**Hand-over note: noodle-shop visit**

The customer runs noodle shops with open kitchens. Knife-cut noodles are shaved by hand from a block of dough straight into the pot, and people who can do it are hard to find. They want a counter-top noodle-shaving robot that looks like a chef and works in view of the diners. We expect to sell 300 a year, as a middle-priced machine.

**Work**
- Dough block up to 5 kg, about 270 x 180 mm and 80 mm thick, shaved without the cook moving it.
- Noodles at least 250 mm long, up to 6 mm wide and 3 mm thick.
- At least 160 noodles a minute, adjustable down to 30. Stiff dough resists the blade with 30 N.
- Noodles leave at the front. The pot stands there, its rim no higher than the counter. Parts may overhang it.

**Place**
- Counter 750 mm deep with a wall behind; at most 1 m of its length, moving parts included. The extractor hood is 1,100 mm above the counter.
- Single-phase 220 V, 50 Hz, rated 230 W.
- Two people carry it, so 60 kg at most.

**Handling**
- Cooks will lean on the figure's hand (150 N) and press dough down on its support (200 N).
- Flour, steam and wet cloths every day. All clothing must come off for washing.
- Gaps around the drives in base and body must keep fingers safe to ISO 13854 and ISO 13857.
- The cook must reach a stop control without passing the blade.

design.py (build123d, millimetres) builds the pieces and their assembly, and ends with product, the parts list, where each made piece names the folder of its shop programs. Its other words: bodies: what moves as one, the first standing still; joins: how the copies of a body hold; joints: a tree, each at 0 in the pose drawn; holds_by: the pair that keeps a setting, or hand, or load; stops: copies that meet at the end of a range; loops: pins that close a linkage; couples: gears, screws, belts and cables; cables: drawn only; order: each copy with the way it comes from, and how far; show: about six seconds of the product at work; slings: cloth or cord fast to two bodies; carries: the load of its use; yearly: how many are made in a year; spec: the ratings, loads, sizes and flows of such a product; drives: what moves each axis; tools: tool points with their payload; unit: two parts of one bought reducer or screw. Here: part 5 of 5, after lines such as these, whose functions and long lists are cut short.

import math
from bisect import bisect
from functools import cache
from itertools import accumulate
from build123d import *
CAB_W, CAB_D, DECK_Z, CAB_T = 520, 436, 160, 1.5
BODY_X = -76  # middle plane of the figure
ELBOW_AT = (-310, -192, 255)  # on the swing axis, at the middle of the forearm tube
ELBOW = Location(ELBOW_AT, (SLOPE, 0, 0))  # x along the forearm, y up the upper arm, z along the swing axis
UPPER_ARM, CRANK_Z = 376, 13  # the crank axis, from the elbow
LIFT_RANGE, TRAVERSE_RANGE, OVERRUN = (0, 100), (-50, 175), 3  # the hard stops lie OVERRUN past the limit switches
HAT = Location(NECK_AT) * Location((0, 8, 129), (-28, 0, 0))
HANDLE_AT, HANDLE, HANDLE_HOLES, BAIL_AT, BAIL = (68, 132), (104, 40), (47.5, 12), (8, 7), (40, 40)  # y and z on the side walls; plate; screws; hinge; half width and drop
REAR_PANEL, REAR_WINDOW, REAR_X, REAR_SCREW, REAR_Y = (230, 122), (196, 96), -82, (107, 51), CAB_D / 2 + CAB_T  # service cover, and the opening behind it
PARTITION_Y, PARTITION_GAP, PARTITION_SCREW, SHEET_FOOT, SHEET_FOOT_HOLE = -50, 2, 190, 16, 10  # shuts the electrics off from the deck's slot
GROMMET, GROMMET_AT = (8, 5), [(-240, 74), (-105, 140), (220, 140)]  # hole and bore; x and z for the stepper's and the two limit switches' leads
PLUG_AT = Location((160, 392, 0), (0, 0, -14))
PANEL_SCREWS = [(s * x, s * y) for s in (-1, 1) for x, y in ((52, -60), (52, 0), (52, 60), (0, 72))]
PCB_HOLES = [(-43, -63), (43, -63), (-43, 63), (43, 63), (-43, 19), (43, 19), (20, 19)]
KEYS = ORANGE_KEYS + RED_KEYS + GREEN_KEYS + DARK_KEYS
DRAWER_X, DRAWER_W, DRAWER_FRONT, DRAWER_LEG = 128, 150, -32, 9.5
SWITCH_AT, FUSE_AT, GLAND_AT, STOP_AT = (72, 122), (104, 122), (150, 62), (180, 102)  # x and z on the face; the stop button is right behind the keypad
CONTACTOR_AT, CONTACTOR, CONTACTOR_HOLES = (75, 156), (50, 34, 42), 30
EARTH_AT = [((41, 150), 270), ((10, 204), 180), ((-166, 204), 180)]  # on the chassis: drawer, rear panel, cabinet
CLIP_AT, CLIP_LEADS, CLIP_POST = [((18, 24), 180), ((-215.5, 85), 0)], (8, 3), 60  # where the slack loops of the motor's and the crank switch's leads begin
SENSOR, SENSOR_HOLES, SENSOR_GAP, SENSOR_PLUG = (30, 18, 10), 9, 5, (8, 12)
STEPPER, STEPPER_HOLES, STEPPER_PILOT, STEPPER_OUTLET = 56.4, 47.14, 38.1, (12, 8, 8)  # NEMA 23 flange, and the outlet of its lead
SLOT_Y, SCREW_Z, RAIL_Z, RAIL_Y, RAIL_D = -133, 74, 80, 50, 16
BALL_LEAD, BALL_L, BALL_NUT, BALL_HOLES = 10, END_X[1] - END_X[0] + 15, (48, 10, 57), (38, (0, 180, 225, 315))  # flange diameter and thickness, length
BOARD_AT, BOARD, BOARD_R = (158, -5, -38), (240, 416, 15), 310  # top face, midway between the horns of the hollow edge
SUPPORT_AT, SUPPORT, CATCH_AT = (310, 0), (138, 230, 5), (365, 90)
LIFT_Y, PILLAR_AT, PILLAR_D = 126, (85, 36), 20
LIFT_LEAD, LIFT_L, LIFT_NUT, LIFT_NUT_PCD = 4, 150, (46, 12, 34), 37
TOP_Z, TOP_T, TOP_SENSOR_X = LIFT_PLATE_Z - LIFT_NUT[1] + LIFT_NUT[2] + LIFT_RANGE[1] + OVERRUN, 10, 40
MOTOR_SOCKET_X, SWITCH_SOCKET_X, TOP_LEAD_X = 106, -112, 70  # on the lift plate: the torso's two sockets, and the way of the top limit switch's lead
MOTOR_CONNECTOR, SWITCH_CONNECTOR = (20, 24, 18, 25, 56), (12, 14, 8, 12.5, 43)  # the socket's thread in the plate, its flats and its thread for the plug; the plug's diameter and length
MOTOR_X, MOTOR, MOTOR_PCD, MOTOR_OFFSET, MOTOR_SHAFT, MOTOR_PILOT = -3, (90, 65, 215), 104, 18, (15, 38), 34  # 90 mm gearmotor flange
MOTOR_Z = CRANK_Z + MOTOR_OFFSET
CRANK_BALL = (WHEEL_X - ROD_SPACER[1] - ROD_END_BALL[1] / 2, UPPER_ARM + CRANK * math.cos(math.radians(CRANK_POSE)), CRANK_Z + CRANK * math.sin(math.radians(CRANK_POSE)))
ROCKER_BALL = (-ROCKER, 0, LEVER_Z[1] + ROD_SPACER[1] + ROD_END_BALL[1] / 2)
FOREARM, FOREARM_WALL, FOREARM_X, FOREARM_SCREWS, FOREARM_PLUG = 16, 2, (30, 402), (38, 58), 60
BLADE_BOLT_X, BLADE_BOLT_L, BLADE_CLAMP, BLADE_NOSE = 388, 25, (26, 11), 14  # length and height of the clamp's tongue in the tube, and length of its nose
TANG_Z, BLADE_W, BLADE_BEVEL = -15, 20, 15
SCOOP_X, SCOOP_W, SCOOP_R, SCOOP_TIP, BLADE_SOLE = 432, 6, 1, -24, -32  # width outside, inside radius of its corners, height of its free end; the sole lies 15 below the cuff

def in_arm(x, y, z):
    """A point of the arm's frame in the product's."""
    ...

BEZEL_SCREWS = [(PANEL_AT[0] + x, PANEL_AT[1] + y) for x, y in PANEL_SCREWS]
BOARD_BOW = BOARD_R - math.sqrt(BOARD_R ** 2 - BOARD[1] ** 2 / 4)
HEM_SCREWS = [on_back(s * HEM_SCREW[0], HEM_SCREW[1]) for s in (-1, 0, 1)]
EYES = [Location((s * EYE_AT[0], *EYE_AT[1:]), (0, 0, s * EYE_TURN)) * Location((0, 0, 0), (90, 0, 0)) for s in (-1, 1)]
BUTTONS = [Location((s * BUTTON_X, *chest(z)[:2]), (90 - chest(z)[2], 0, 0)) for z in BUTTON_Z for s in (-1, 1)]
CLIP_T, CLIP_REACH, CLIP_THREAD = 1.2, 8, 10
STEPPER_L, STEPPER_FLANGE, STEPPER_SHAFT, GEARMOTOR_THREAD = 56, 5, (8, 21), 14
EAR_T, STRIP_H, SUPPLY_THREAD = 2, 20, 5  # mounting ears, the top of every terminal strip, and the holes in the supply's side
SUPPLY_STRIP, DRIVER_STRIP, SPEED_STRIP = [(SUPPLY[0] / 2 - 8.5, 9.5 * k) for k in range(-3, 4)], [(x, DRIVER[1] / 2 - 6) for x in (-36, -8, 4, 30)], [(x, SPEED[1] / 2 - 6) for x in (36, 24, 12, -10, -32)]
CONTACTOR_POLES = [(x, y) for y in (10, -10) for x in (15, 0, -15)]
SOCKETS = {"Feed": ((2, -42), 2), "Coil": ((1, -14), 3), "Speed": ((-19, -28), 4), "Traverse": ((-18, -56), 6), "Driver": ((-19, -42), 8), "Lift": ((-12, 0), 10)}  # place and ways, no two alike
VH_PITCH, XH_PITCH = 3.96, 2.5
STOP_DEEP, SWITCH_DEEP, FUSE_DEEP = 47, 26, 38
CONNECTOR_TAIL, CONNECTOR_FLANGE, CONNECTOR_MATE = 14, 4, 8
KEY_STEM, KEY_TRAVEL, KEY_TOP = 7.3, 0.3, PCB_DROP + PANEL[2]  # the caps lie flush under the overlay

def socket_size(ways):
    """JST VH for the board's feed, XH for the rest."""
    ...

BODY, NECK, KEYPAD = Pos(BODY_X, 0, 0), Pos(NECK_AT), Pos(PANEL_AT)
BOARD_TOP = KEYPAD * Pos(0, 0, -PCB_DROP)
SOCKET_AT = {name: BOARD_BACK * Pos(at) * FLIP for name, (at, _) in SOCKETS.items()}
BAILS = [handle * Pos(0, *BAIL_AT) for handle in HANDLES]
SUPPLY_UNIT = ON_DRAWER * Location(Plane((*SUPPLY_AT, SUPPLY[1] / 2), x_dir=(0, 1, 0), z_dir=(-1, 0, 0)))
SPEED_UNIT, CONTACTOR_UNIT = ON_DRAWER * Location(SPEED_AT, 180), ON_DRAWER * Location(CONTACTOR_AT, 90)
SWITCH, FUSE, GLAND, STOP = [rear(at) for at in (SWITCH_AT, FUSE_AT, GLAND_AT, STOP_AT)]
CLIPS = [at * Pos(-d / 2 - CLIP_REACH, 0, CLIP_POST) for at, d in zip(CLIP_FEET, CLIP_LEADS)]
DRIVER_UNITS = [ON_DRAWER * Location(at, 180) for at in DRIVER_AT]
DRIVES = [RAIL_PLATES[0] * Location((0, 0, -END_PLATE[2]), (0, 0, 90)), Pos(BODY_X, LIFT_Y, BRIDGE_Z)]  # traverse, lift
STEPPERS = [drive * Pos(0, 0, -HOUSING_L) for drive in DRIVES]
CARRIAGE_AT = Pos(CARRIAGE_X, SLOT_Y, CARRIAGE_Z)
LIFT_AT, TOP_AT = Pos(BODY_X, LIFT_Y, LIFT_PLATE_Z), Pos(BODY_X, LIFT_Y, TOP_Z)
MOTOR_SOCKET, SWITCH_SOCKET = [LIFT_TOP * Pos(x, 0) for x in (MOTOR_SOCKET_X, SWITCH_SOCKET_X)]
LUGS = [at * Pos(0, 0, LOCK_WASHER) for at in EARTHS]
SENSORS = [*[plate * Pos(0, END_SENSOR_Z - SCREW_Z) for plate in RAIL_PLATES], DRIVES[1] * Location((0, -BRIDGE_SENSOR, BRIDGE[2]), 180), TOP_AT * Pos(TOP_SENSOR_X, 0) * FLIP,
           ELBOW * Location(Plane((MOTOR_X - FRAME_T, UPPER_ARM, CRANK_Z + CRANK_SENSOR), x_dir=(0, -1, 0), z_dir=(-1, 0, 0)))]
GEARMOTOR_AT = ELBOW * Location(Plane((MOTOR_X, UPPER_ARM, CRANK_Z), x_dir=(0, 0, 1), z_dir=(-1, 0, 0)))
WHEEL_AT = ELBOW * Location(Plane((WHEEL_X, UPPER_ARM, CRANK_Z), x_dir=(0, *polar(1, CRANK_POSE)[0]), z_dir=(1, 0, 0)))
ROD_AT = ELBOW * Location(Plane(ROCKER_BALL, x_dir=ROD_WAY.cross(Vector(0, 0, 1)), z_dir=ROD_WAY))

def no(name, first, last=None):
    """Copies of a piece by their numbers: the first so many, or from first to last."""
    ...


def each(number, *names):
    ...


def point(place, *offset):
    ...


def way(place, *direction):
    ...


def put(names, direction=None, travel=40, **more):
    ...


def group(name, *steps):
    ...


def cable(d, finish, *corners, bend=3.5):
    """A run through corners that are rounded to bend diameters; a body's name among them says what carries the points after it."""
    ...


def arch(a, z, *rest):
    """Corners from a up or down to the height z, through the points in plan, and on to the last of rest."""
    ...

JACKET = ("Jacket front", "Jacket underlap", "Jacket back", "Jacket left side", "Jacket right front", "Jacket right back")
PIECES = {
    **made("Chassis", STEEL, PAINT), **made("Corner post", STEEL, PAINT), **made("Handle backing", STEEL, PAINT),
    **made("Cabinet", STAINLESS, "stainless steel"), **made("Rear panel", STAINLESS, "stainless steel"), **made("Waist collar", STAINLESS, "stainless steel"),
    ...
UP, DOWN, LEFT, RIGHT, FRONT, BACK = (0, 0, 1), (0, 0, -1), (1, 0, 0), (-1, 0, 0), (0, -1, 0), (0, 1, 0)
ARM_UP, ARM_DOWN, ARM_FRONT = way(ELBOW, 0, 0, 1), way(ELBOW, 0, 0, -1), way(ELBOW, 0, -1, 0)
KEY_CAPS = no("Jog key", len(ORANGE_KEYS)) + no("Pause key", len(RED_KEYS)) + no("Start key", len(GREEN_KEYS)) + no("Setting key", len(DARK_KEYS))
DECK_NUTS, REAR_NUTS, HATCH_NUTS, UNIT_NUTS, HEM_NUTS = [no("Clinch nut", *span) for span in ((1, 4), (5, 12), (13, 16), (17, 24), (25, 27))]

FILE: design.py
def rotor(k, screw):
    return [screw, *no("Fixed bearing inner", 2 * k - 1, 2 * k), *each(k, "Journal spacer", "Journal nut", "Coupling", "Stepper shaft", "Floating bearing inner", "Screw circlip")]


BODIES = {
    "frame": ["Chassis-1"],
    "carriage": [*each(1, "Carriage", "Ball nut", "Nut bracket", "Slot cover", "Upright", "Rear upright", "Saddle", "Board support", "Tray", "Dough board", "Board insert", "Board catch"), *no("Ball nut screw", 4),
                 *no("Guide block", 4), *no("Carriage screw", 18), *no("Upright block", 2), *no("Upright screw", 4), *no("Cross screw", 2), *no("Jack stud", 3), *no("Jack nut", 6)],
    "traverse rotor": rotor(1, "Ball screw-1"),
    "lift rotor": rotor(2, "Lift screw-1"),
    "torso": [*no("Frame leg", 2), *each(1, "Frame top", "Lift plate", "Lift nut", "Motor socket", "Motor plug", "Pulse socket", "Pulse plug", "Lead bush", "Neck post", "Torso wrapper", "Hem guard", "Torso side left", "Torso side right",
                    "Shoulder stub", "Shoulder bracket", "Arm strut", "Arm wrapper", "Arm side outer", "Arm side inner", "Gearmotor", "Pivot pin", "Pivot washer", "Pivot nut", "Head", "Neck plug", "Head screw", *JACKET,
                    "Collar", "Piping", "Left sleeve", "Sleeve", "Under sleeve", "Oversleeve elbow", "Hat band", "Hat stripe", "Hat crown"),
              *no("Lift nut screw", 4), *no("Lift bush", 4), *no("Bush screw", 16), *no("Frame screw", 8), *no("Hem screw", 3), *HEM_NUTS, *no("Neck screw", 2), *no("Shell standoff", 6), *no("Shell screw", 6),
              *no("Cover standoff", 2), *no("Cover screw", 2), *no("Gearmotor screw", 4), *no("Pivot bearing inner", 2), *no("Inner spacer", 2), *each(5, "Proximity switch", "Proximity plug"), *no("Switch screw", 9, 10),
              *no("Eye", 2), *no("Iris", 2), *no("Eyelash", 2), *no("Button", 6), *each(4, "Earth washer", "Earth terminal", "Earth screw")],
    "crank": each(1, "Crank wheel", "Gearmotor shaft", "Key", "Set screw", "Wheel cap", "Wheel cap screw", "Rod spacer", "Crank rod end ring", "Crank bolt", "Crank pin nut"),
    "rod": [*each(1, "Connecting rod", "Crank rod end", "Rod end"), *no("Rod nut", 2)],
    "forearm": [*each(1, "Elbow lever", "Outer spacer", "Lever circlip", "Forearm tube", "Forearm plug", "Blade clamp", "Blade", "Blade keeper", "Blade bolt", "Blade nut", "Hand", "Oversleeve forearm", "Cuff", "Rocker bolt", "Rocker pin nut"),
                "Rod spacer-2", "Rod end ball-1", *no("Pivot bearing outer", 2), *no("Forearm screw", 2), *no("Forearm nut", 2), *no("Blade screw", 2)],
    "left bail": each(1, "Handle bail", "Handle grip"),
    "right bail": each(2, "Handle bail", "Handle grip"),
    "stop head": ["Stop button head-1"],
    "rocker": ["Mains switch rocker-1"],
    **{f"key {k}": [f"Key plunger-{k}", cap] for k, cap in enumerate(KEY_CAPS, 1)},
}


def joined(how, *pairs):
    return [[a if a[-1].isdigit() else f"{a}-1", b if b[-1].isdigit() else f"{b}-1", how] for first, b in pairs for a in ([first] if isinstance(first, str) else first)]


JOINS = [
    *joined("weld", (no("Waist curb", 2), "Cabinet"), ("Waist curb-1", "Waist curb-2"), (no("Jack stud", 3), "Board support"), (no("Frame leg", 2), "Frame top"), ("Shoulder bracket", "Frame leg"), ("Arm strut", "Shoulder bracket"), ("Torso side left", "Torso wrapper"), ("Shoulder stub", "Torso side left"),
            ("Arm side inner", "Arm strut"), ("Arm side inner", "Shoulder bracket"), ("Arm side outer", "Arm wrapper"), ("Tray", "Board support"), ("Forearm plug", "Forearm tube"),
            (["Slot curb", "Deck patch"], "Cabinet"), (["Upright", "Rear upright"], "Saddle")),
    *joined("press", ([*DECK_NUTS, *REAR_NUTS, *HATCH_NUTS, "Earth stud-2"], "Cabinet"), ("Earth stud", "Rear panel"), ([*UNIT_NUTS, *no("Earth stud", 3, 5)], "Electrics drawer"), (HEM_NUTS, "Hem guard"),
            ("Lead bush", "Lift plate"), *zip(KEY_CAPS, no("Key plunger", len(KEYS)))),
    *joined("press", (no("Bezel insert", len(PCB_HOLES + PANEL_SCREWS)), "Panel bezel")),  # knurled, and sunk in hot
    *joined("press", ("Cuff", "Hand")),  # elastic that is stretched over it
    *joined("solder", ([*no("Key switch", len(KEYS)), *[f"{name} socket" for name in SOCKETS], "Display-1", "Radio receiver-1"], "Controller board")),
    *joined("clamp", (["Ball screw-1", "Stepper shaft-1"], "Coupling-1"), (["Lift screw-1", "Stepper shaft-2"], "Coupling-2")),
    *joined("snap", ("Mains switch", "Electrics drawer"), (no("Grommet", 3), "Partition"), *zip(no("Housing circlip", 2), no("Drive housing", 2)), ("Lever circlip", "Elbow lever"), ("Screw circlip-1", "Ball screw"), ("Screw circlip-2", "Lift screw")),
    *joined("glue", ([*no("Eye", 2), "Neck plug"], "Head"), ("Hand", "Forearm tube"), (["Panel overlay", "Panel bezel"], "Panel spacer"), ("Partition seal", "Partition")),
    *joined("sew", (["Jacket left side", "Jacket back", "Collar", "Piping"], "Jacket front"), (["Jacket right front", *no("Button", 6)], "Jacket underlap"), (["Jacket left side", "Jacket right back", "Collar"], "Jacket back"),
            ("Left sleeve", "Jacket left side"), (["Jacket right front", "Sleeve", "Under sleeve"], "Jacket right back"), (["Jacket right front", "Under sleeve"], "Sleeve"),
            (["Cuff", "Oversleeve elbow"], "Oversleeve forearm"), (["Hat stripe", "Hat crown"], "Hat band")),
    *joined("sew", ("Oversleeve elbow", "Sleeve")),  # the oversleeve's elastic grips the sleeve, and it pulls off for washing
    *joined("rests", ("Hat band", "Head"), ("Jacket left side", "Torso wrapper"), ("Slot cover", "Upright"), ("Slot cover", "Rear upright")),
]

# Supply rails
#   220 V 50 Hz, rated 230 W and 4 A at most: plug, 3 x 1 mm2 cord, fuse T 5 A in the live core, two-pole switch; on to the contactor and the 24 V supply.
#   24 V, 4.5 A from the supply: controller board 0.3 A; through the stop button's first contact both stepper drivers (1.6 A each at 2.8 A a phase), through its second the contactor's coil.
#   5 V, 0.15 A from the board's regulator: microcontroller, display, keys, radio receiver, the inputs of drivers and speed controller.
#   Earth: the cord's core has a stud on the drawer to itself, and twice the slack of live and neutral. Supply, speed controller and chassis each have a wire to the drawer, cabinet and rear panel to the chassis;
#   the motor's lead earths the gearmotor, and a wire from there the torso's frame.
# Loads and inputs
#   Gearmotor 1.1 A a phase, its brake and its fan 0.1 A each: contactor, speed controller, screened ten-core lead (three phases, brake, fan, cut-out, earth), socket and plug on the lift plate.
#   Speed socket: set-point (0 to 5 V for 20 to 187 strokes a minute), run, alarm, ground. The brake is held off only while run is on; Pause drops run so that the blade parks above the dough's upper end.
#   The cut-out latches the speed controller's alarm, on which the board drops the contactor until Start is pressed.
#   Coil socket: pin 2 switches the contactor's coil; pin 1 returns its diode and reads the stop button, so that nothing starts again when that is released.
#   Driver socket: step, direction and enable for driver 1 (traverse stepper, pins 1 to 4) and driver 2 (lift stepper, 5 to 8). Both run open loop; the lift screw locks itself.
#   Traverse socket, three pins each: the limit switches at drive end and far end. Lift socket: the lower, the upper, and through the pulse socket the crank's, from which each step of the board is timed. Each switch unplugs from its lead. Feed socket: the board's 24 V.
#   The stop button takes the power off all three motors; the brake then closes by its spring and stops the blade within half a stroke.
# Every lead between drawer and cabinet has the slack for the drawer's whole way out.
CORE, LEAD, SIGNAL, FLEX = 2.4, 3, 4, 5  # a single core, a switch's lead, a control lead, a stepper's lead
LIVE, NEUTRAL, GROUND, PLUS, MINUS, SHEATH = "brown plastic", "blue plastic", "green-yellow plastic", "red plastic", "black plastic", "grey plastic"
ON_SUPPLY = [[point(SUPPLY_UNIT, *p, STRIP_H + more) for more in (11, 0)] for p in SUPPLY_STRIP]  # the last corner of each wire, and its terminal
ON_SPEED = [point(SPEED_UNIT, *p, STRIP_H) for p in SPEED_STRIP]
ON_DRIVER = [[point(at, *p, STRIP_H) for p in DRIVER_STRIP] for at in DRIVER_UNITS]
ON_CONTACTOR = [point(CONTACTOR_UNIT, *p, CONTACTOR[2]) for p in CONTACTOR_POLES]
ON_STEPPER = [point(at, 0, -STEPPER / 2 - 4, 7 - STEPPER_L) for at in STEPPERS]
ON_EARTH = [[point(at, x, 0, 2.6) for x in (17, 27)] for at in LUGS]  # each lug's barrel, and its wire's first corner

SLACK_Y, SLACK_DROP = -28, 30  # the board's leads lie beside the drawer in loops that reach so far forward


def behind(at, x, z, deep, reach):
    """A terminal behind the drawer's face, and the first corner of its wire."""
    return [(at[0] + x, REAR_Y - deep - more, at[1] + z) for more in (0, reach)]


def from_board(name, pins, z, *via):
    """Corners from those pins of a plug down to the height z, and through the points in plan. The sockets hang under the board, with pin 1 toward +x."""
    ways = SOCKETS[name][1]
    x = ((ways + 1) / 2 - sum(pins) / len(pins)) * (VH_PITCH if ways == 2 else XH_PITCH)
    start = point(SOCKET_AT[name], x, 0, socket_size(ways)[2] + 3)
    return [start, (*start[:2], z), *[(*p, z) for p in via]]


def looped(corners):
    """The same, and on through a loop beside the drawer."""
    x, _, z = corners[-1]
    return [*corners, (x, SLACK_Y, z), (x, SLACK_Y, z - SLACK_DROP)]


def on_sensor(k, x, z, *runs):
    """Points on the line on which the lead leaves a switch's plug, along (x, z) in the switch's frame."""
    return [point(SENSORS[k], x * (SENSOR_PLUG[0] / 2 + run), SENSOR[1] / 2 + SENSOR_PLUG[1] - 4, SENSOR[2] / 2 + z * (SENSOR_PLUG[0] / 2 + run)) for run in runs]


def through_partition(k, *runs):
    """Points on the line through a grommet."""
    return [(GROMMET_AT[k][0], PARTITION_Y + y, GROMMET_AT[k][1]) for y in runs]


def down_to(corners, terminal, *via):
    z = corners[-1][2]
    return [*corners, *[(*p, z) for p in via], (*terminal[:2], z), terminal]


def to_supply(k, y):
    """Corners along the supply's open side, from y to a terminal."""
    x, _, z = ON_SUPPLY[k][0]
    return [(x, y, z), *ON_SUPPLY[k]]


def earth_wire(k, run, z):
    """Corners from a lug that lies flat: out along its barrel, and up to the height z."""
    corner = point(LUGS[k], 27 + run, 0, 2.6)
    return [ON_EARTH[k][0], corner, (*corner[:2], z)]


def stud_wire(k, z):
    """Corners from a lug that points up, to the height z."""
    return [ON_EARTH[k][0], (*ON_EARTH[k][0][:2], z)]


def clipped(k, *runs):
    """Points on the line through a clip."""
    return [point(CLIPS[k], 0, y, CLIP_LEADS[k] / 2 + CLIP_T) for y in runs]


CORD_END = point(GLAND, 0, 0, -7)
CORD_LOOP = [(GLAND_AT[0], 294, GLAND_AT[1]), (262, 262, 20), (287, 188, 4), (376, 158, 4), (450, 182, 4), (474, 290, 4), (420, 440, 4), (315, 516, 4), (202, 501, 4), (104, 460, 4), point(PLUG_AT, -70, 0, 8), point(PLUG_AT, -12, 0, 8)]
MOTOR_LEAD, SWITCH_LEAD, TOP_LEAD = [(BODY_X + x, LIFT_Y) for x in (MOTOR_SOCKET_X, SWITCH_SOCKET_X, TOP_LEAD_X)]
MOTOR_END, MOTOR_EARTH = [point(GEARMOTOR_AT, MOTOR_OFFSET - 32, y, -sum(MOTOR[1:])) for y in (0, 10)]
CABLES = [
    cable(8, "#1fae4b plastic", CORD_END, *CORD_LOOP, bend=4),
    cable(CORE, LIVE, CORD_END, point(GLAND, 0, 0, -26), (140, 184, 96), (FUSE_AT[0], 167.5, 100), *behind(FUSE_AT, 0, -3.5, FUSE_DEEP, 14)[::-1]),
    cable(CORE, LIVE, *behind(FUSE_AT, 0, 3.5, FUSE_DEEP, 14), *behind(SWITCH_AT, 5, 5.5, SWITCH_DEEP, 26)[::-1]),
    cable(CORE, NEUTRAL, CORD_END, point(GLAND, 0, 0, -19), (140, 198, 106), (95, 181.5, 106), *behind(SWITCH_AT, 5, -5.5, SWITCH_DEEP, 12)[::-1]),
    cable(CORE, GROUND, *stud_wire(6, 84), (124, 150, 84), (GLAND_AT[0], 150, 84), (GLAND_AT[0], 182, 84), point(GLAND, 0, 0, -37), CORD_END),
    cable(CORE, GROUND, *stud_wire(7, 84), (97, 190, 84), (97, -26, 84), (EARTH_AT[0][0][0], -26, 84), *earth_wire(0, 0, 56)[::-1]),
    cable(CORE, GROUND, *stud_wire(8, 98.5), (55.5, 190, 98.5), (55.5, 130, 98.5), *to_supply(2, 118)),
    cable(CORE, GROUND, *down_to([*stud_wire(8, 93), (97, 190, 93)], ON_SPEED[2], (97, -22), (120, -22))),
    cable(CORE, GROUND, *earth_wire(1, 0, 124), (-59, 204, 124), (-59, *ON_EARTH[4][1][1:]), ON_EARTH[4][0]),
    cable(CORE, GROUND, *earth_wire(2, 0, 58), (*ON_EARTH[5][1][:2], 66), ON_EARTH[5][0]),
    cable(CORE, GROUND, "torso", *stud_wire(3, 380), (ON_EARTH[3][0][0], *MOTOR_EARTH[1:]), MOTOR_EARTH),
    cable(CORE, LIVE, *down_to(behind(SWITCH_AT, -5, 5.5, SWITCH_DEEP, 10), ON_CONTACTOR[1])),
    cable(CORE, NEUTRAL, *down_to(behind(SWITCH_AT, -5, -5.5, SWITCH_DEEP, 10), ON_CONTACTOR[0])),
    cable(CORE, LIVE, ON_CONTACTOR[1], (*ON_CONTACTOR[1][:2], 117.5), *to_supply(0, 144)),
    cable(CORE, NEUTRAL, ON_CONTACTOR[0], (*ON_CONTACTOR[0][:2], 108), *to_supply(1, 160)),
    cable(CORE, LIVE, *arch(ON_CONTACTOR[4], 116, (104, 126), (104, 10), ON_SPEED[0])),
    cable(CORE, NEUTRAL, *arch(ON_CONTACTOR[3], 116, (110, 126), (110, 30), ON_SPEED[1])),
    cable(CORE, PLUS, *behind(STOP_AT, -4, -4, STOP_DEEP, 16), (102, 156, 90), (101, 126, 70), *to_supply(5, 126)),
    cable(CORE, PLUS, *down_to([*behind(STOP_AT, 4, -4, STOP_DEEP, 20), (174, 134, 86)], ON_DRIVER[1][1])),
    cable(CORE, PLUS, *behind(STOP_AT, -4, -4, STOP_DEEP, 26.5), *behind(STOP_AT, -4, 14, STOP_DEEP + 14.5, 12)[::-1], *behind(STOP_AT, -4, 4, STOP_DEEP, 4.5)[::-1]),  # links the inputs of the stop button's two contacts
    cable(CORE, PLUS, *down_to(behind(STOP_AT, 4, 4, STOP_DEEP, 31.5), ON_CONTACTOR[2], (100, 148), (76, 148))),
    cable(CORE, PLUS, *arch(ON_DRIVER[1][1], 78, ON_DRIVER[0][1])),
    cable(CORE, MINUS, ON_DRIVER[1][2], (*ON_DRIVER[1][2][:2], 79.5), (126, 113, 79.5), (90, 113, 79.5), *to_supply(4, 124)),
    cable(CORE, MINUS, *arch(ON_DRIVER[1][2], 78, ON_DRIVER[0][2])),
    cable(CORE, PLUS, *looped(from_board("Feed", [1], 131, (228, 78))), (228, 133, 101), (93, 133, 101), (90, 120, 60.5), *to_supply(6, 120)),
    cable(CORE, MINUS, *looped(from_board("Feed", [2], 128, (224, 78))), (224, 112, 98), (130, 112, 98), (110, 113, 89), (90, 113, 89), *to_supply(3, 124)),
    cable(CORE, PLUS, *down_to(looped(from_board("Coil", [1], 131, (232, 106))), ON_CONTACTOR[2], (232, 137), (100, 137), (80, 134))),
    cable(CORE, MINUS, *down_to(looped(from_board("Coil", [2], 128, (236, 106))), ON_CONTACTOR[5], (236, 141))),
    cable(SIGNAL, SHEATH, *down_to(from_board("Speed", [1, 2, 3, 4], 124, (242, 92), (242, -38), (200, -38)), ON_SPEED[4])),
    cable(SIGNAL, SHEATH, *down_to(looped(from_board("Driver", [1, 2, 3, 4], 123, (212, 78))), ON_DRIVER[0][0], (212, 60))),
    cable(SIGNAL, SHEATH, *down_to(looped(from_board("Driver", [5, 6, 7, 8], 118, (218, 78))), ON_DRIVER[1][0], (218, 120))),
    cable(FLEX, SHEATH, ON_DRIVER[0][3], (*ON_DRIVER[0][3][:2], 122), (114, -36, 122), (-170, -36, 122), (-170, 56, 74), *through_partition(0, 106, -12), (ON_STEPPER[0][0], -86, SCREW_Z), ON_STEPPER[0]),
    cable(FLEX, SHEATH, ON_DRIVER[1][3], (*ON_DRIVER[1][3][:2], 128), (108, -28, 128), (-120, -28, 128), (-120, 10, 90), (BODY_X, 60, ON_STEPPER[1][2]), ON_STEPPER[1]),
    cable(LEAD, SHEATH, *from_board("Traverse", [1, 2, 3], 130, (160, 30)), (140, -36, 140), (-60, 20, 140), *through_partition(1, 60, -12), *on_sensor(0, 1, 0, 20, 0)),
    cable(LEAD, SHEATH, *from_board("Traverse", [4, 5, 6], 128, (152, 0), (190, 0), (190, 56)), *through_partition(2, 106, -12), *on_sensor(1, -1, 0, 20, 0)),
    cable(LEAD, SHEATH, *from_board("Lift", [1, 2, 3], 123, (171, 150), (130, 150)), (112, 130, 146), (100, 50, 146), (-40, 50, 146), *on_sensor(2, 0, -1, 30, 0)),
    cable(LEAD, SHEATH, *down_to([*from_board("Lift", [4, 5, 6], 127, (163, 156), (126, 156)), (108, 130, 150), (96, 62, 150), (-14, 62, 150)], (*TOP_LEAD, TOP_Z - 5)), *on_sensor(3, 1, 0, 10, 0)),
    cable(CLIP_LEADS[1], SHEATH, *from_board("Lift", [7, 8, 9], 131, (156, 162), (122, 162)), (104, 130, 154), (90, 36, 154), (-170, 36, 154), *clipped(1, -33, 20), (clipped(1, 0)[0][0], LIFT_Y, 50),
          "torso", (*SWITCH_LEAD, 50), point(SWITCH_SOCKET, 0, 0, -CONNECTOR_TAIL)),
    cable(CLIP_LEADS[1], SHEATH, "torso", point(SWITCH_SOCKET, 0, 0, SWITCH_CONNECTOR[4]), (*SWITCH_LEAD, 300), (SWITCH_LEAD[0], 84, 380), in_arm(SWITCH_LEAD[0] - ELBOW_AT[0], UPPER_ARM - 38, MOTOR_Z + 38),
          in_arm(88, UPPER_ARM - 38, MOTOR_Z + 38), in_arm(68, UPPER_ARM - 30, MOTOR_Z + 47.5), in_arm(40, UPPER_ARM - 26, MOTOR_Z + 54), point(SENSORS[4], 22, 40, 5), *on_sensor(4, 1, 0, 14, 0)),
    cable(CLIP_LEADS[0], "black plastic", ON_SPEED[3], (*ON_SPEED[3][:2], 104), (110, -34, 104), (30, -34, 104), (-40, -34, 36), (-130, -34, 36), (-130, 24, 36), (-70, 24, 70), (-30, -12, 96), *clipped(0, 36, -40),
          (*clipped(0, -40)[0][:2], 42), "torso", (*MOTOR_LEAD, 42), point(MOTOR_SOCKET, 0, 0, -CONNECTOR_TAIL), bend=3.2),
    cable(CLIP_LEADS[0], "black plastic", "torso", point(MOTOR_SOCKET, 0, 0, MOTOR_CONNECTOR[4]), (*MOTOR_LEAD, 340), (MOTOR_LEAD[0], *MOTOR_END[1:]), MOTOR_END, bend=3.2),
]


def bearing(name, k, direction, travel=70):
    return put(each(k, f"{name} bearing outer", f"{name} bearing inner"), direction, travel)


def housing_steps(k, out):
    return [put(f"Drive housing-{k}"), bearing("Fixed", 2 * k - 1, out, 90), bearing("Fixed", 2 * k, out, 90), put(f"Housing circlip-{k}", out, 80)]


def motor_steps(k, out):
    return [put(f"Journal spacer-{k}", out, 80), put(f"Journal nut-{k}", out, 80), put(f"Coupling-{k}", out, 60), put(each(k, "Stepper", "Stepper shaft"), out), put(no("Stepper screw", 4 * k - 3, 4 * k), out, 80)]


def switch_steps(k, out):
    return [put(each(k, "Proximity switch", "Proximity plug"), out, 20), put(no("Switch screw", 2 * k - 1, 2 * k), out, 20)]


def earth_steps(first, last, out, fastener):
    return [put(no("Earth washer", first, last), out, 20), put(no("Earth terminal", first, last), out, 20), put(fastener, out, 20)]


ORDER = [
    # The screws of posts and backings are left slack until those of the walls have drawn them outward
    put("Chassis-1"), put(no("Corner post", 4) + no("Handle backing", 2), UP), put(no("Post screw", 8), DOWN),
    *[put(each(k, "Foot stud", "Foot"), DOWN) for k in range(1, 5)], put(no("Foot nut", 4), UP),
    put("Drawer shoulder screw-1", UP), *earth_steps(1, 3, UP, no("Earth screw", 3)), put(no("Clip post", 2), UP), put(no("Clip screw", 2), DOWN),
    group("partition", put("Partition-1"), put(no("Grommet", 3), BACK, 10), put("Partition seal-1", BACK, 10)), put("@partition", UP, 140), put(no("Sheet screw", 3), UP),
    group("drive end", *housing_steps(1, RIGHT), put("Rail plate-1", LEFT), put(no("Traverse housing screw", 4), LEFT), *switch_steps(1, LEFT)),
    group("far end", put("Rail plate-2"), *switch_steps(2, RIGHT)),
    group("traverse", put("Carriage-1"), put(no("Upright block", 2), UP), put(no("Upright screw", 4), DOWN), put([*no("Guide block", 4), "Nut bracket-1"], DOWN), put(no("Carriage screw", 18), UP),
          put(["Ball screw-1", "Ball nut-1"], RIGHT, 300), put(no("Ball nut screw", 4), RIGHT), put(no("Rail", 2), LEFT, 180), put("@drive end", RIGHT, 80), put(no("Rail screw", 2), RIGHT), *motor_steps(1, RIGHT),
          put("@far end", LEFT), put(no("Rail screw", 3, 4), LEFT), bearing("Floating", 1, LEFT, 30), put("Screw circlip-1", LEFT, 20)),
    # The ball nut's screws are tightened last, with the carriage run up to the drive end
    put("@traverse", UP, 150), put(no("Rail plate screw", 6), DOWN),
    group("lift drive", *housing_steps(2, DOWN), put("Lift bridge-1", UP, 160), put(no("Lift housing screw", 4), UP), *switch_steps(3, UP), put(["Lift screw-1", "Lift nut-1"], UP, 80), *motor_steps(2, DOWN)),
    put(no("Bridge post", 4), UP), put(no("Bridge screw", 4), DOWN), put("@lift drive", UP, 150), put(no("Bridge screw", 5, 8), UP), put(no("Pillar", 4), UP), put(no("Pillar screw", 4), DOWN),
    group("lift plate", put("Lift plate-1"), put([*no("Lift bush", 4), "Motor socket-1", "Pulse socket-1", "Lead bush-1"], UP, 100), put(no("Bush screw", 16), UP)),
    put("@lift plate", UP, 220), put(no("Lift nut screw", 4), UP), put(["Motor lead clip-1", "Switch lead clip-1"], UP), put(no("Clip screw", 3, 4), UP),
    group("top plate", put("Top plate-1"), *switch_steps(4, DOWN)),
    put("@top plate", UP), put(no("Pillar screw", 5, 8), UP), bearing("Floating", 2, UP, 30), put("Screw circlip-2", UP, 20),
    group("controller", put("Controller board-1"), *[put(each(k + 1, "Key switch", "Key plunger"), UP) for k in range(len(KEYS))], put("Display-1", UP), put("Radio receiver-1", DOWN), put(KEY_CAPS, UP), *[put(each(1, f"{name} socket", f"{name} plug"), DOWN) for name in SOCKETS]),
    group("keypad", put("Panel bezel-1"), put(no("Bezel insert", len(PCB_HOLES + PANEL_SCREWS)), DOWN), put("@controller", DOWN), put(no("Board screw", 7), DOWN), put("Panel spacer-1", UP), put("Panel overlay-1", UP)),
    group("cabinet", put("Cabinet-1"), put(["Slot curb-1", "Deck patch-1", "Waist curb-1"], UP), put("Waist curb-2", UP), put(DECK_NUTS, DOWN, 10), put(REAR_NUTS, FRONT, 10), put(HATCH_NUTS, LEFT, 10), put("Earth stud-2", BACK, 20)),
    group("saddle", put("Saddle-1"), put(["Upright-1", "Rear upright-1"], DOWN), put("Slot cover-1", DOWN, 70)),
    put("@cabinet", UP, 330), put("@saddle", UP, 80), put(no("Cross screw", 2), FRONT, 120), put("Front panel-1", FRONT, 50), put(no("Corner trim", 2), BACK),
    put(no("Cabinet screw", 2), FRONT), put(no("Cabinet screw", 3, 4), BACK), put(no("Cabinet screw", 5, 8), RIGHT), put(no("Cabinet screw", 9, 12), LEFT), put("Stepper cover-1", RIGHT), put(no("Hatch screw", 4), RIGHT),
    *[put(name, path=[[0, -20, 0], [70, 0, 0], [0, 60, 0]]) for name in ("Earth washer-6", "Earth terminal-6", "Earth nut-2")],  # through the rear window
    # The keypad's leads are plugged in above the deck, in sight, before it is lowered; its thumb screws are turned by hand through the drawer's opening
    put("Panel gasket-1", UP), put("@keypad", UP), *[put(name, path=[[0, 0, -40], [DRAWER_X - x, 0, 0], [0, CAB_D / 2, 0]]) for name, (x, _) in zip(no("Bezel screw", 8), BEZEL_SCREWS)],
    group("drawer", put("Electrics drawer-1"), put(UNIT_NUTS, DOWN, 10), put(no("Earth stud", 3, 5), BACK, 20), *earth_steps(7, 9, FRONT, no("Earth nut", 3, 5)),
          put(["Power supply-1", *no("Stepper driver", 2), "Speed controller-1", "Contactor-1"], UP), put(no("Supply screw", 2), DOWN), put(no("Unit screw", 8), UP),
          put(each(1, "Mains switch", "Mains switch rocker"), BACK), put(each(1, "Fuse holder", "Cord gland"), BACK, 60), put("Fuse holder nut-1", FRONT, 45), put("Gland nut-1", path=[[0, -15, 0], [0, 0, 100]]),
          put(each(1, "Stop button body", "Stop button head"), BACK, 60), put("Stop button ring-1", FRONT, 60)),
    # The cabinet's leads are put on the units' terminals while the drawer stands behind it
    put("@drawer", BACK, 260), put(no("Drawer screw", 4), BACK),
    put(each(1, "Handle plate", "Handle bail", "Handle grip"), LEFT), put(no("Handle screw", 4), LEFT), put(each(2, "Handle plate", "Handle bail", "Handle grip"), RIGHT), put(no("Handle screw", 5, 8), RIGHT),
    group("rear panel", put("Rear panel-1"), put("Earth stud-1", BACK, 20), *earth_steps(5, 5, FRONT, "Earth nut-1")), put("@rear panel", BACK, 30), put(no("Rear screw", 4), BACK),
    put("Mains plug-1", UP),
    group("rod", put("Connecting rod-1"), put("Rod nut-1", way(ROD_AT, 0, 0, 1)), put("Rod nut-2", way(ROD_AT, 0, 0, -1)), put(each(1, "Crank rod end", "Crank rod end ring"), way(ROD_AT, 0, 0, 1)), put(each(1, "Rod end", "Rod end ball"), way(ROD_AT, 0, 0, -1))),
    group("crank", put("Crank wheel-1"), put("Rod spacer-1", RIGHT), put("@rod", RIGHT), put("Crank bolt-1", RIGHT, 60), put("Crank pin nut-1", LEFT)),
    group("lever", put("Elbow lever-1"), bearing("Pivot", 1, ARM_UP), put("Outer spacer-1", ARM_UP, 50), put("Inner spacer-1", ARM_UP, 50), bearing("Pivot", 2, ARM_UP), put("Lever circlip-1", ARM_UP), put("Pivot pin-1", ARM_DOWN, 100),
          put("Inner spacer-2", ARM_UP, 70)),
    group("forearm", put("Forearm tube-1"), put("Forearm plug-1", RIGHT, 70)),
    group("torso", put("Frame top-1"), put("Frame leg-1", RIGHT), put("Frame leg-2", LEFT), put("Shoulder bracket-1", RIGHT), put("Arm strut-1", ARM_FRONT), put("Arm side inner-1", ARM_DOWN, 200),
          put("Neck post-1", UP), put(no("Neck screw", 2), DOWN), put(no("Shell standoff", 3), RIGHT, 20), put(no("Shell standoff", 4, 6), LEFT, 20),
          put(no("Cover standoff", 2), ARM_UP, 20), put(each(1, "Gearmotor", "Gearmotor shaft"), LEFT, 450), put(no("Gearmotor screw", 4), RIGHT), *switch_steps(5, RIGHT), *earth_steps(4, 4, RIGHT, "Earth screw-4")),
    put("@torso", UP, 180), put(no("Frame screw", 4), RIGHT), put(no("Frame screw", 5, 8), LEFT),
    *[put(name, path=[[0, 0, 15], [5, 0, 0], [0, 140, 0]]) for name in ("Motor plug-1", "Pulse plug-1")],  # between the rear pillars and the legs
    put("Waist collar-1", FRONT, 90), put("Waist collar-2", BACK, 90), put(no("Waist screw", 4), UP),
    put("Torso side right-1", FRONT, 220), put(no("Shell screw", 3), RIGHT, 20),
    put("@lever", ARM_DOWN, 50), put("Pivot washer-1", ARM_UP), put("Pivot nut-1", ARM_UP),
    put("Key-1", way(WHEEL_AT, -1, 0, 0), 15), put("Rod spacer-2", ARM_UP), put("@crank", RIGHT, 50), put("Wheel cap-1", RIGHT), put("Wheel cap screw-1", RIGHT), put("Set screw-1", way(WHEEL_AT, -1, 0, 0), 20), put("Rocker bolt-1", ARM_UP, 70), put("Rocker pin nut-1", ARM_DOWN, 20),
    group("arm cover", put("Arm wrapper-1"), put("Arm side outer-1", RIGHT)), put("@arm cover", RIGHT, 170), put(no("Cover screw", 2), ARM_UP),
    group("shell", put("Torso wrapper-1"), put("Torso side left-1", LEFT), put("Shoulder stub-1", LEFT)), put("@shell", UP, 420), put(no("Shell screw", 4, 6), LEFT),
    group("hem guard", put("Hem guard-1"), put(HEM_NUTS, way(HEM_SCREWS[0], 0, 0, -1), 10)), put("@hem guard", path=[way(HEM_SCREWS[0], 0, 27, 0), [0, 60, 0]]), put(no("Hem screw", 3), way(HEM_SCREWS[0], 0, 0, 1)),
    group("head", put("Head-1"), put("Neck plug-1", DOWN), *[put(each(k + 1, "Eye", "Iris", "Eyelash"), way(NECK * at, 0, 0, 1)) for k, at in enumerate(EYES)]), put("@head", UP, 60), put("Head screw-1", BACK, 60),
    put("Jacket right front-1", FRONT, 160), put("Jacket right back-1", BACK, 120), put("Jacket left side-1", LEFT, 120), put("Jacket back-1", BACK, 120), put("Jacket underlap-1", FRONT, 160), put("Jacket front-1", FRONT, 160),
    put("Sleeve-1", in_place="opened"), put("Under sleeve-1", ARM_DOWN, 60), put("Left sleeve-1", LEFT, 60), put("Collar-1", in_place="opened"), put("Piping-1", FRONT), *[put(f"Button-{k}", way(at, 0, 0, 1)) for k, at in enumerate(BUTTONS, 1)],
    group("tray", put("Board support-1"), put(no("Jack stud", 3), ARM_DOWN), put(no("Jack nut", 3), ARM_DOWN), put("Tray-1", ARM_UP)), put("@tray", ARM_UP),
    *[put(f"Jack nut-{k}", path=[way(ELBOW, 0, 0, -12), [x, 0, 0]]) for k, x in ((4, -240), (5, 260), (6, 300))],
    group("board", put("Dough board-1"), put("Board insert-1", ARM_DOWN)), put("@board", ARM_UP), put("Board catch-1", ARM_DOWN, 25),
    put("@forearm", ARM_UP, 100), put(no("Forearm screw", 2), ARM_UP, 45), put(no("Forearm nut", 2), ARM_DOWN, 20), put("Oversleeve elbow-1", in_place="threaded"), put("Oversleeve forearm-1", in_place="threaded"),
    put("Hand-1", LEFT, 220), put("Cuff-1", along="Hand-1"),
    group("hat", put("Hat band-1"), put("Hat stripe-1", way(HAT, 0, 0, 1)), put("Hat crown-1", way(HAT, 0, 0, 1))), put("@hat", way(HAT, 0, 0, 1), 150),
    group("blade", put("Blade clamp-1"), put("Blade-1", ARM_DOWN), put("Blade keeper-1", ARM_DOWN), put(no("Blade screw", 2), ARM_DOWN)), put("@blade", LEFT), put("Blade nut-1", ARM_UP), put("Blade bolt-1", ARM_UP),
]

TRAVERSE_STOPS, LIFT_STOPS = [[low - OVERRUN, high + OVERRUN] for low, high in (TRAVERSE_RANGE, LIFT_RANGE)]
CUTTING_POINT = in_arm(SCOOP_X, -BLADE_W / 2, BLADE_SOLE)
# The board stands still through cut and return, so that the blade goes back in its own groove. It steps one noodle while the blade is past the upper end of a 300 loaf:
# 84 degrees of crank, or 0.075 s at top speed, in which 160 mm/s and 5 m/s2 give 7 mm; the scoop's width asks for 6.
STROKE_S, PARKED, OFF_DOUGH, NOODLE = 0.32, 271, 84, SCOOP_W


def strokes(done, count, start, step):
    """The moves of so many strokes, from and to the parked blade."""
    moves, was = [], PARKED + 360 * (done - 1)
    for k in range(count):
        parked = PARKED + 360 * (done + k)
        for crank, more in ((parked - OFF_DOUGH / 2, {}), (parked + OFF_DOUGH / 2, {"traverse": start + step * (k + 1)}) if k < count - 1 else (parked, {})):
            moves.append({"move": {"crank": crank, **more}, "seconds": round(STROKE_S * (crank - was) / 360, 3), "steady": True})
            was = crank
    return moves


product = {
    "name": "Noodle-shaving chef robot",
    "yearly": 300,
    "pieces": PIECES,
    "bodies": BODIES,
    "joins": JOINS,
    "joints": [
        {"name": "traverse", "type": "slide", "on": "frame", "moves": "carriage", "at": point(CARRIAGE_AT), "axis": LEFT, "range": TRAVERSE_STOPS},
        {"name": "traverse rotor", "type": "hinge", "on": "frame", "moves": "traverse rotor", "at": point(DRIVES[0]), "axis": LEFT},
        {"name": "lift", "type": "slide", "on": "frame", "moves": "torso", "at": point(LIFT_AT), "axis": UP, "range": LIFT_STOPS},
        {"name": "lift rotor", "type": "hinge", "on": "frame", "moves": "lift rotor", "at": point(DRIVES[1]), "axis": UP},
        {"name": "crank", "type": "hinge", "on": "torso", "moves": "crank", "at": point(WHEEL_AT), "axis": RIGHT},
        {"name": "swing", "type": "hinge", "on": "torso", "moves": "forearm", "at": ELBOW_AT, "axis": ARM_UP},
        {"name": "rod", "type": "ball", "on": "forearm", "moves": "rod", "at": in_arm(*ROCKER_BALL), "axis": way(ROD_AT, 0, 0, 1)},
        *[{"name": body, "type": "hinge", "on": "frame", "moves": body, "at": point(at), "axis": way(at, -1, 0, 0), "range": [0, 90], "holds_by": "hand"} for body, at in zip(("left bail", "right bail"), BAILS)],
        {"name": "stop button", "type": "slide", "on": "frame", "moves": "stop head", "at": point(STOP), "axis": FRONT, "range": [0, 5], "holds_by": ["Stop button head-1", "Stop button body-1"]},
        {"name": "mains switch", "type": "hinge", "on": "frame", "moves": "rocker", "at": point(SWITCH, 0, 0, 1), "axis": DOWN, "range": [0, 16], "holds_by": ["Mains switch rocker-1", "Mains switch-1"]},
        *[{"name": f"key {k}", "type": "slide", "on": "frame", "moves": f"key {k}", "at": point(BOARD_TOP, *at, KEY_STEM), "axis": DOWN, "range": [0, KEY_TRAVEL], "holds_by": each(k, "Key plunger", "Key switch")}
          for k, at in enumerate(KEYS, 1)],  # a key keeps no setting: its switch's dome pushes it back
    ],
    "loops": [{"type": "ball", "between": ["rod", "crank"], "at": in_arm(*CRANK_BALL), "axis": LEFT}],
    "couples": [{"follows": "traverse rotor", "drive": "traverse", "ratio": -360 / BALL_LEAD, "between": ["Ball screw-1", "Ball nut-1"], "unit": True},
                {"follows": "lift rotor", "drive": "lift", "ratio": -360 / LIFT_LEAD, "between": ["Lift screw-1", "Lift nut-1"], "unit": True}],
    "stops": [*[{"joint": "traverse", "at": at, "between": ["Carriage-1", plate]} for at, plate in zip(TRAVERSE_STOPS, no("Rail plate", 2))],
              *[{"joint": "lift", "at": at, "between": ["Lift nut-1", plate]} for at, plate in zip(LIFT_STOPS, ("Lift bridge-1", "Top plate-1"))],
              *[{"joint": body, "at": 90, "between": each(k + 1, "Handle bail", "Handle plate")} for k, body in enumerate(("left bail", "right bail"))]],
    "slings": [["Oversleeve forearm-1", "torso", "forearm"]],
    "drives": [{"joint": "crank", "by": ["Gearmotor-1", "Gearmotor shaft-1"], "rated": 7.4, "peak": 11, "speed": 1120, "brake": True},  # 1.23 N m x 7.5 x 0.81, from 20 strokes a minute up; stiff dough asks for 6.5
               {"joint": "traverse", "by": ["Stepper-1", "Stepper shaft-1"], "rated": 220, "peak": 600, "speed": 160},
               {"joint": "lift", "by": ["Stepper-2", "Stepper shaft-2"], "rated": 330, "peak": 660, "speed": 10}],
    "tools": [{"on": "Blade-1", "at": CUTTING_POINT, "payload_kg": 3},  # the blade carries nothing: this is its cutting force
              {"on": "Dough board-1", "at": in_arm(BOARD_AT[0] + BOARD_BOW + BOARD[0] / 2, *BOARD_AT[1:]), "payload_kg": 5}],
    "cables": CABLES,
    "order": ORDER,
    "show": [{"move": {"lift": 70, "traverse": 120, "crank": PARKED - 360}, "seconds": 1}, {"move": {"lift": 45}, "seconds": 0.4}, *strokes(0, 6, 120, -NOODLE),
             {"move": {"lift": 42}, "seconds": 0.3}, *strokes(6, 6, 120 - 5 * NOODLE, NOODLE), {"move": {"lift": 0, "traverse": 0, "crank": 12 * 360}, "seconds": 1}],
    "carries": [{"on": ["Dough board-1"], "newtons": 50}],
    "spec": {"grams": 60000, "volts": 220, "watts": 230,
             "loads": [{"on": "Blade-1", "newtons": 30, "way": way(ELBOW, 0, 1, 0), "at": CUTTING_POINT},  # stiff dough
                       {"on": "Forearm tube-1", "newtons": 150, "way": ARM_DOWN, "at": in_arm(BLADE_BOLT_X, 0, FOREARM / 2)},  # a cook leans on the hand
                       {"on": "Dough board-1", "newtons": 200, "way": ARM_DOWN, "at": in_arm(SUPPORT_AT[0], -150, BOARD_AT[2])},  # or presses the dough on
                       *[{"on": f"Handle plate-{k}", "newtons": 300, "way": UP, "at": point(at, BAIL[0] - 16, 0, 0)} for k, at in enumerate(BAILS, 1)]]},  # two carry it
}
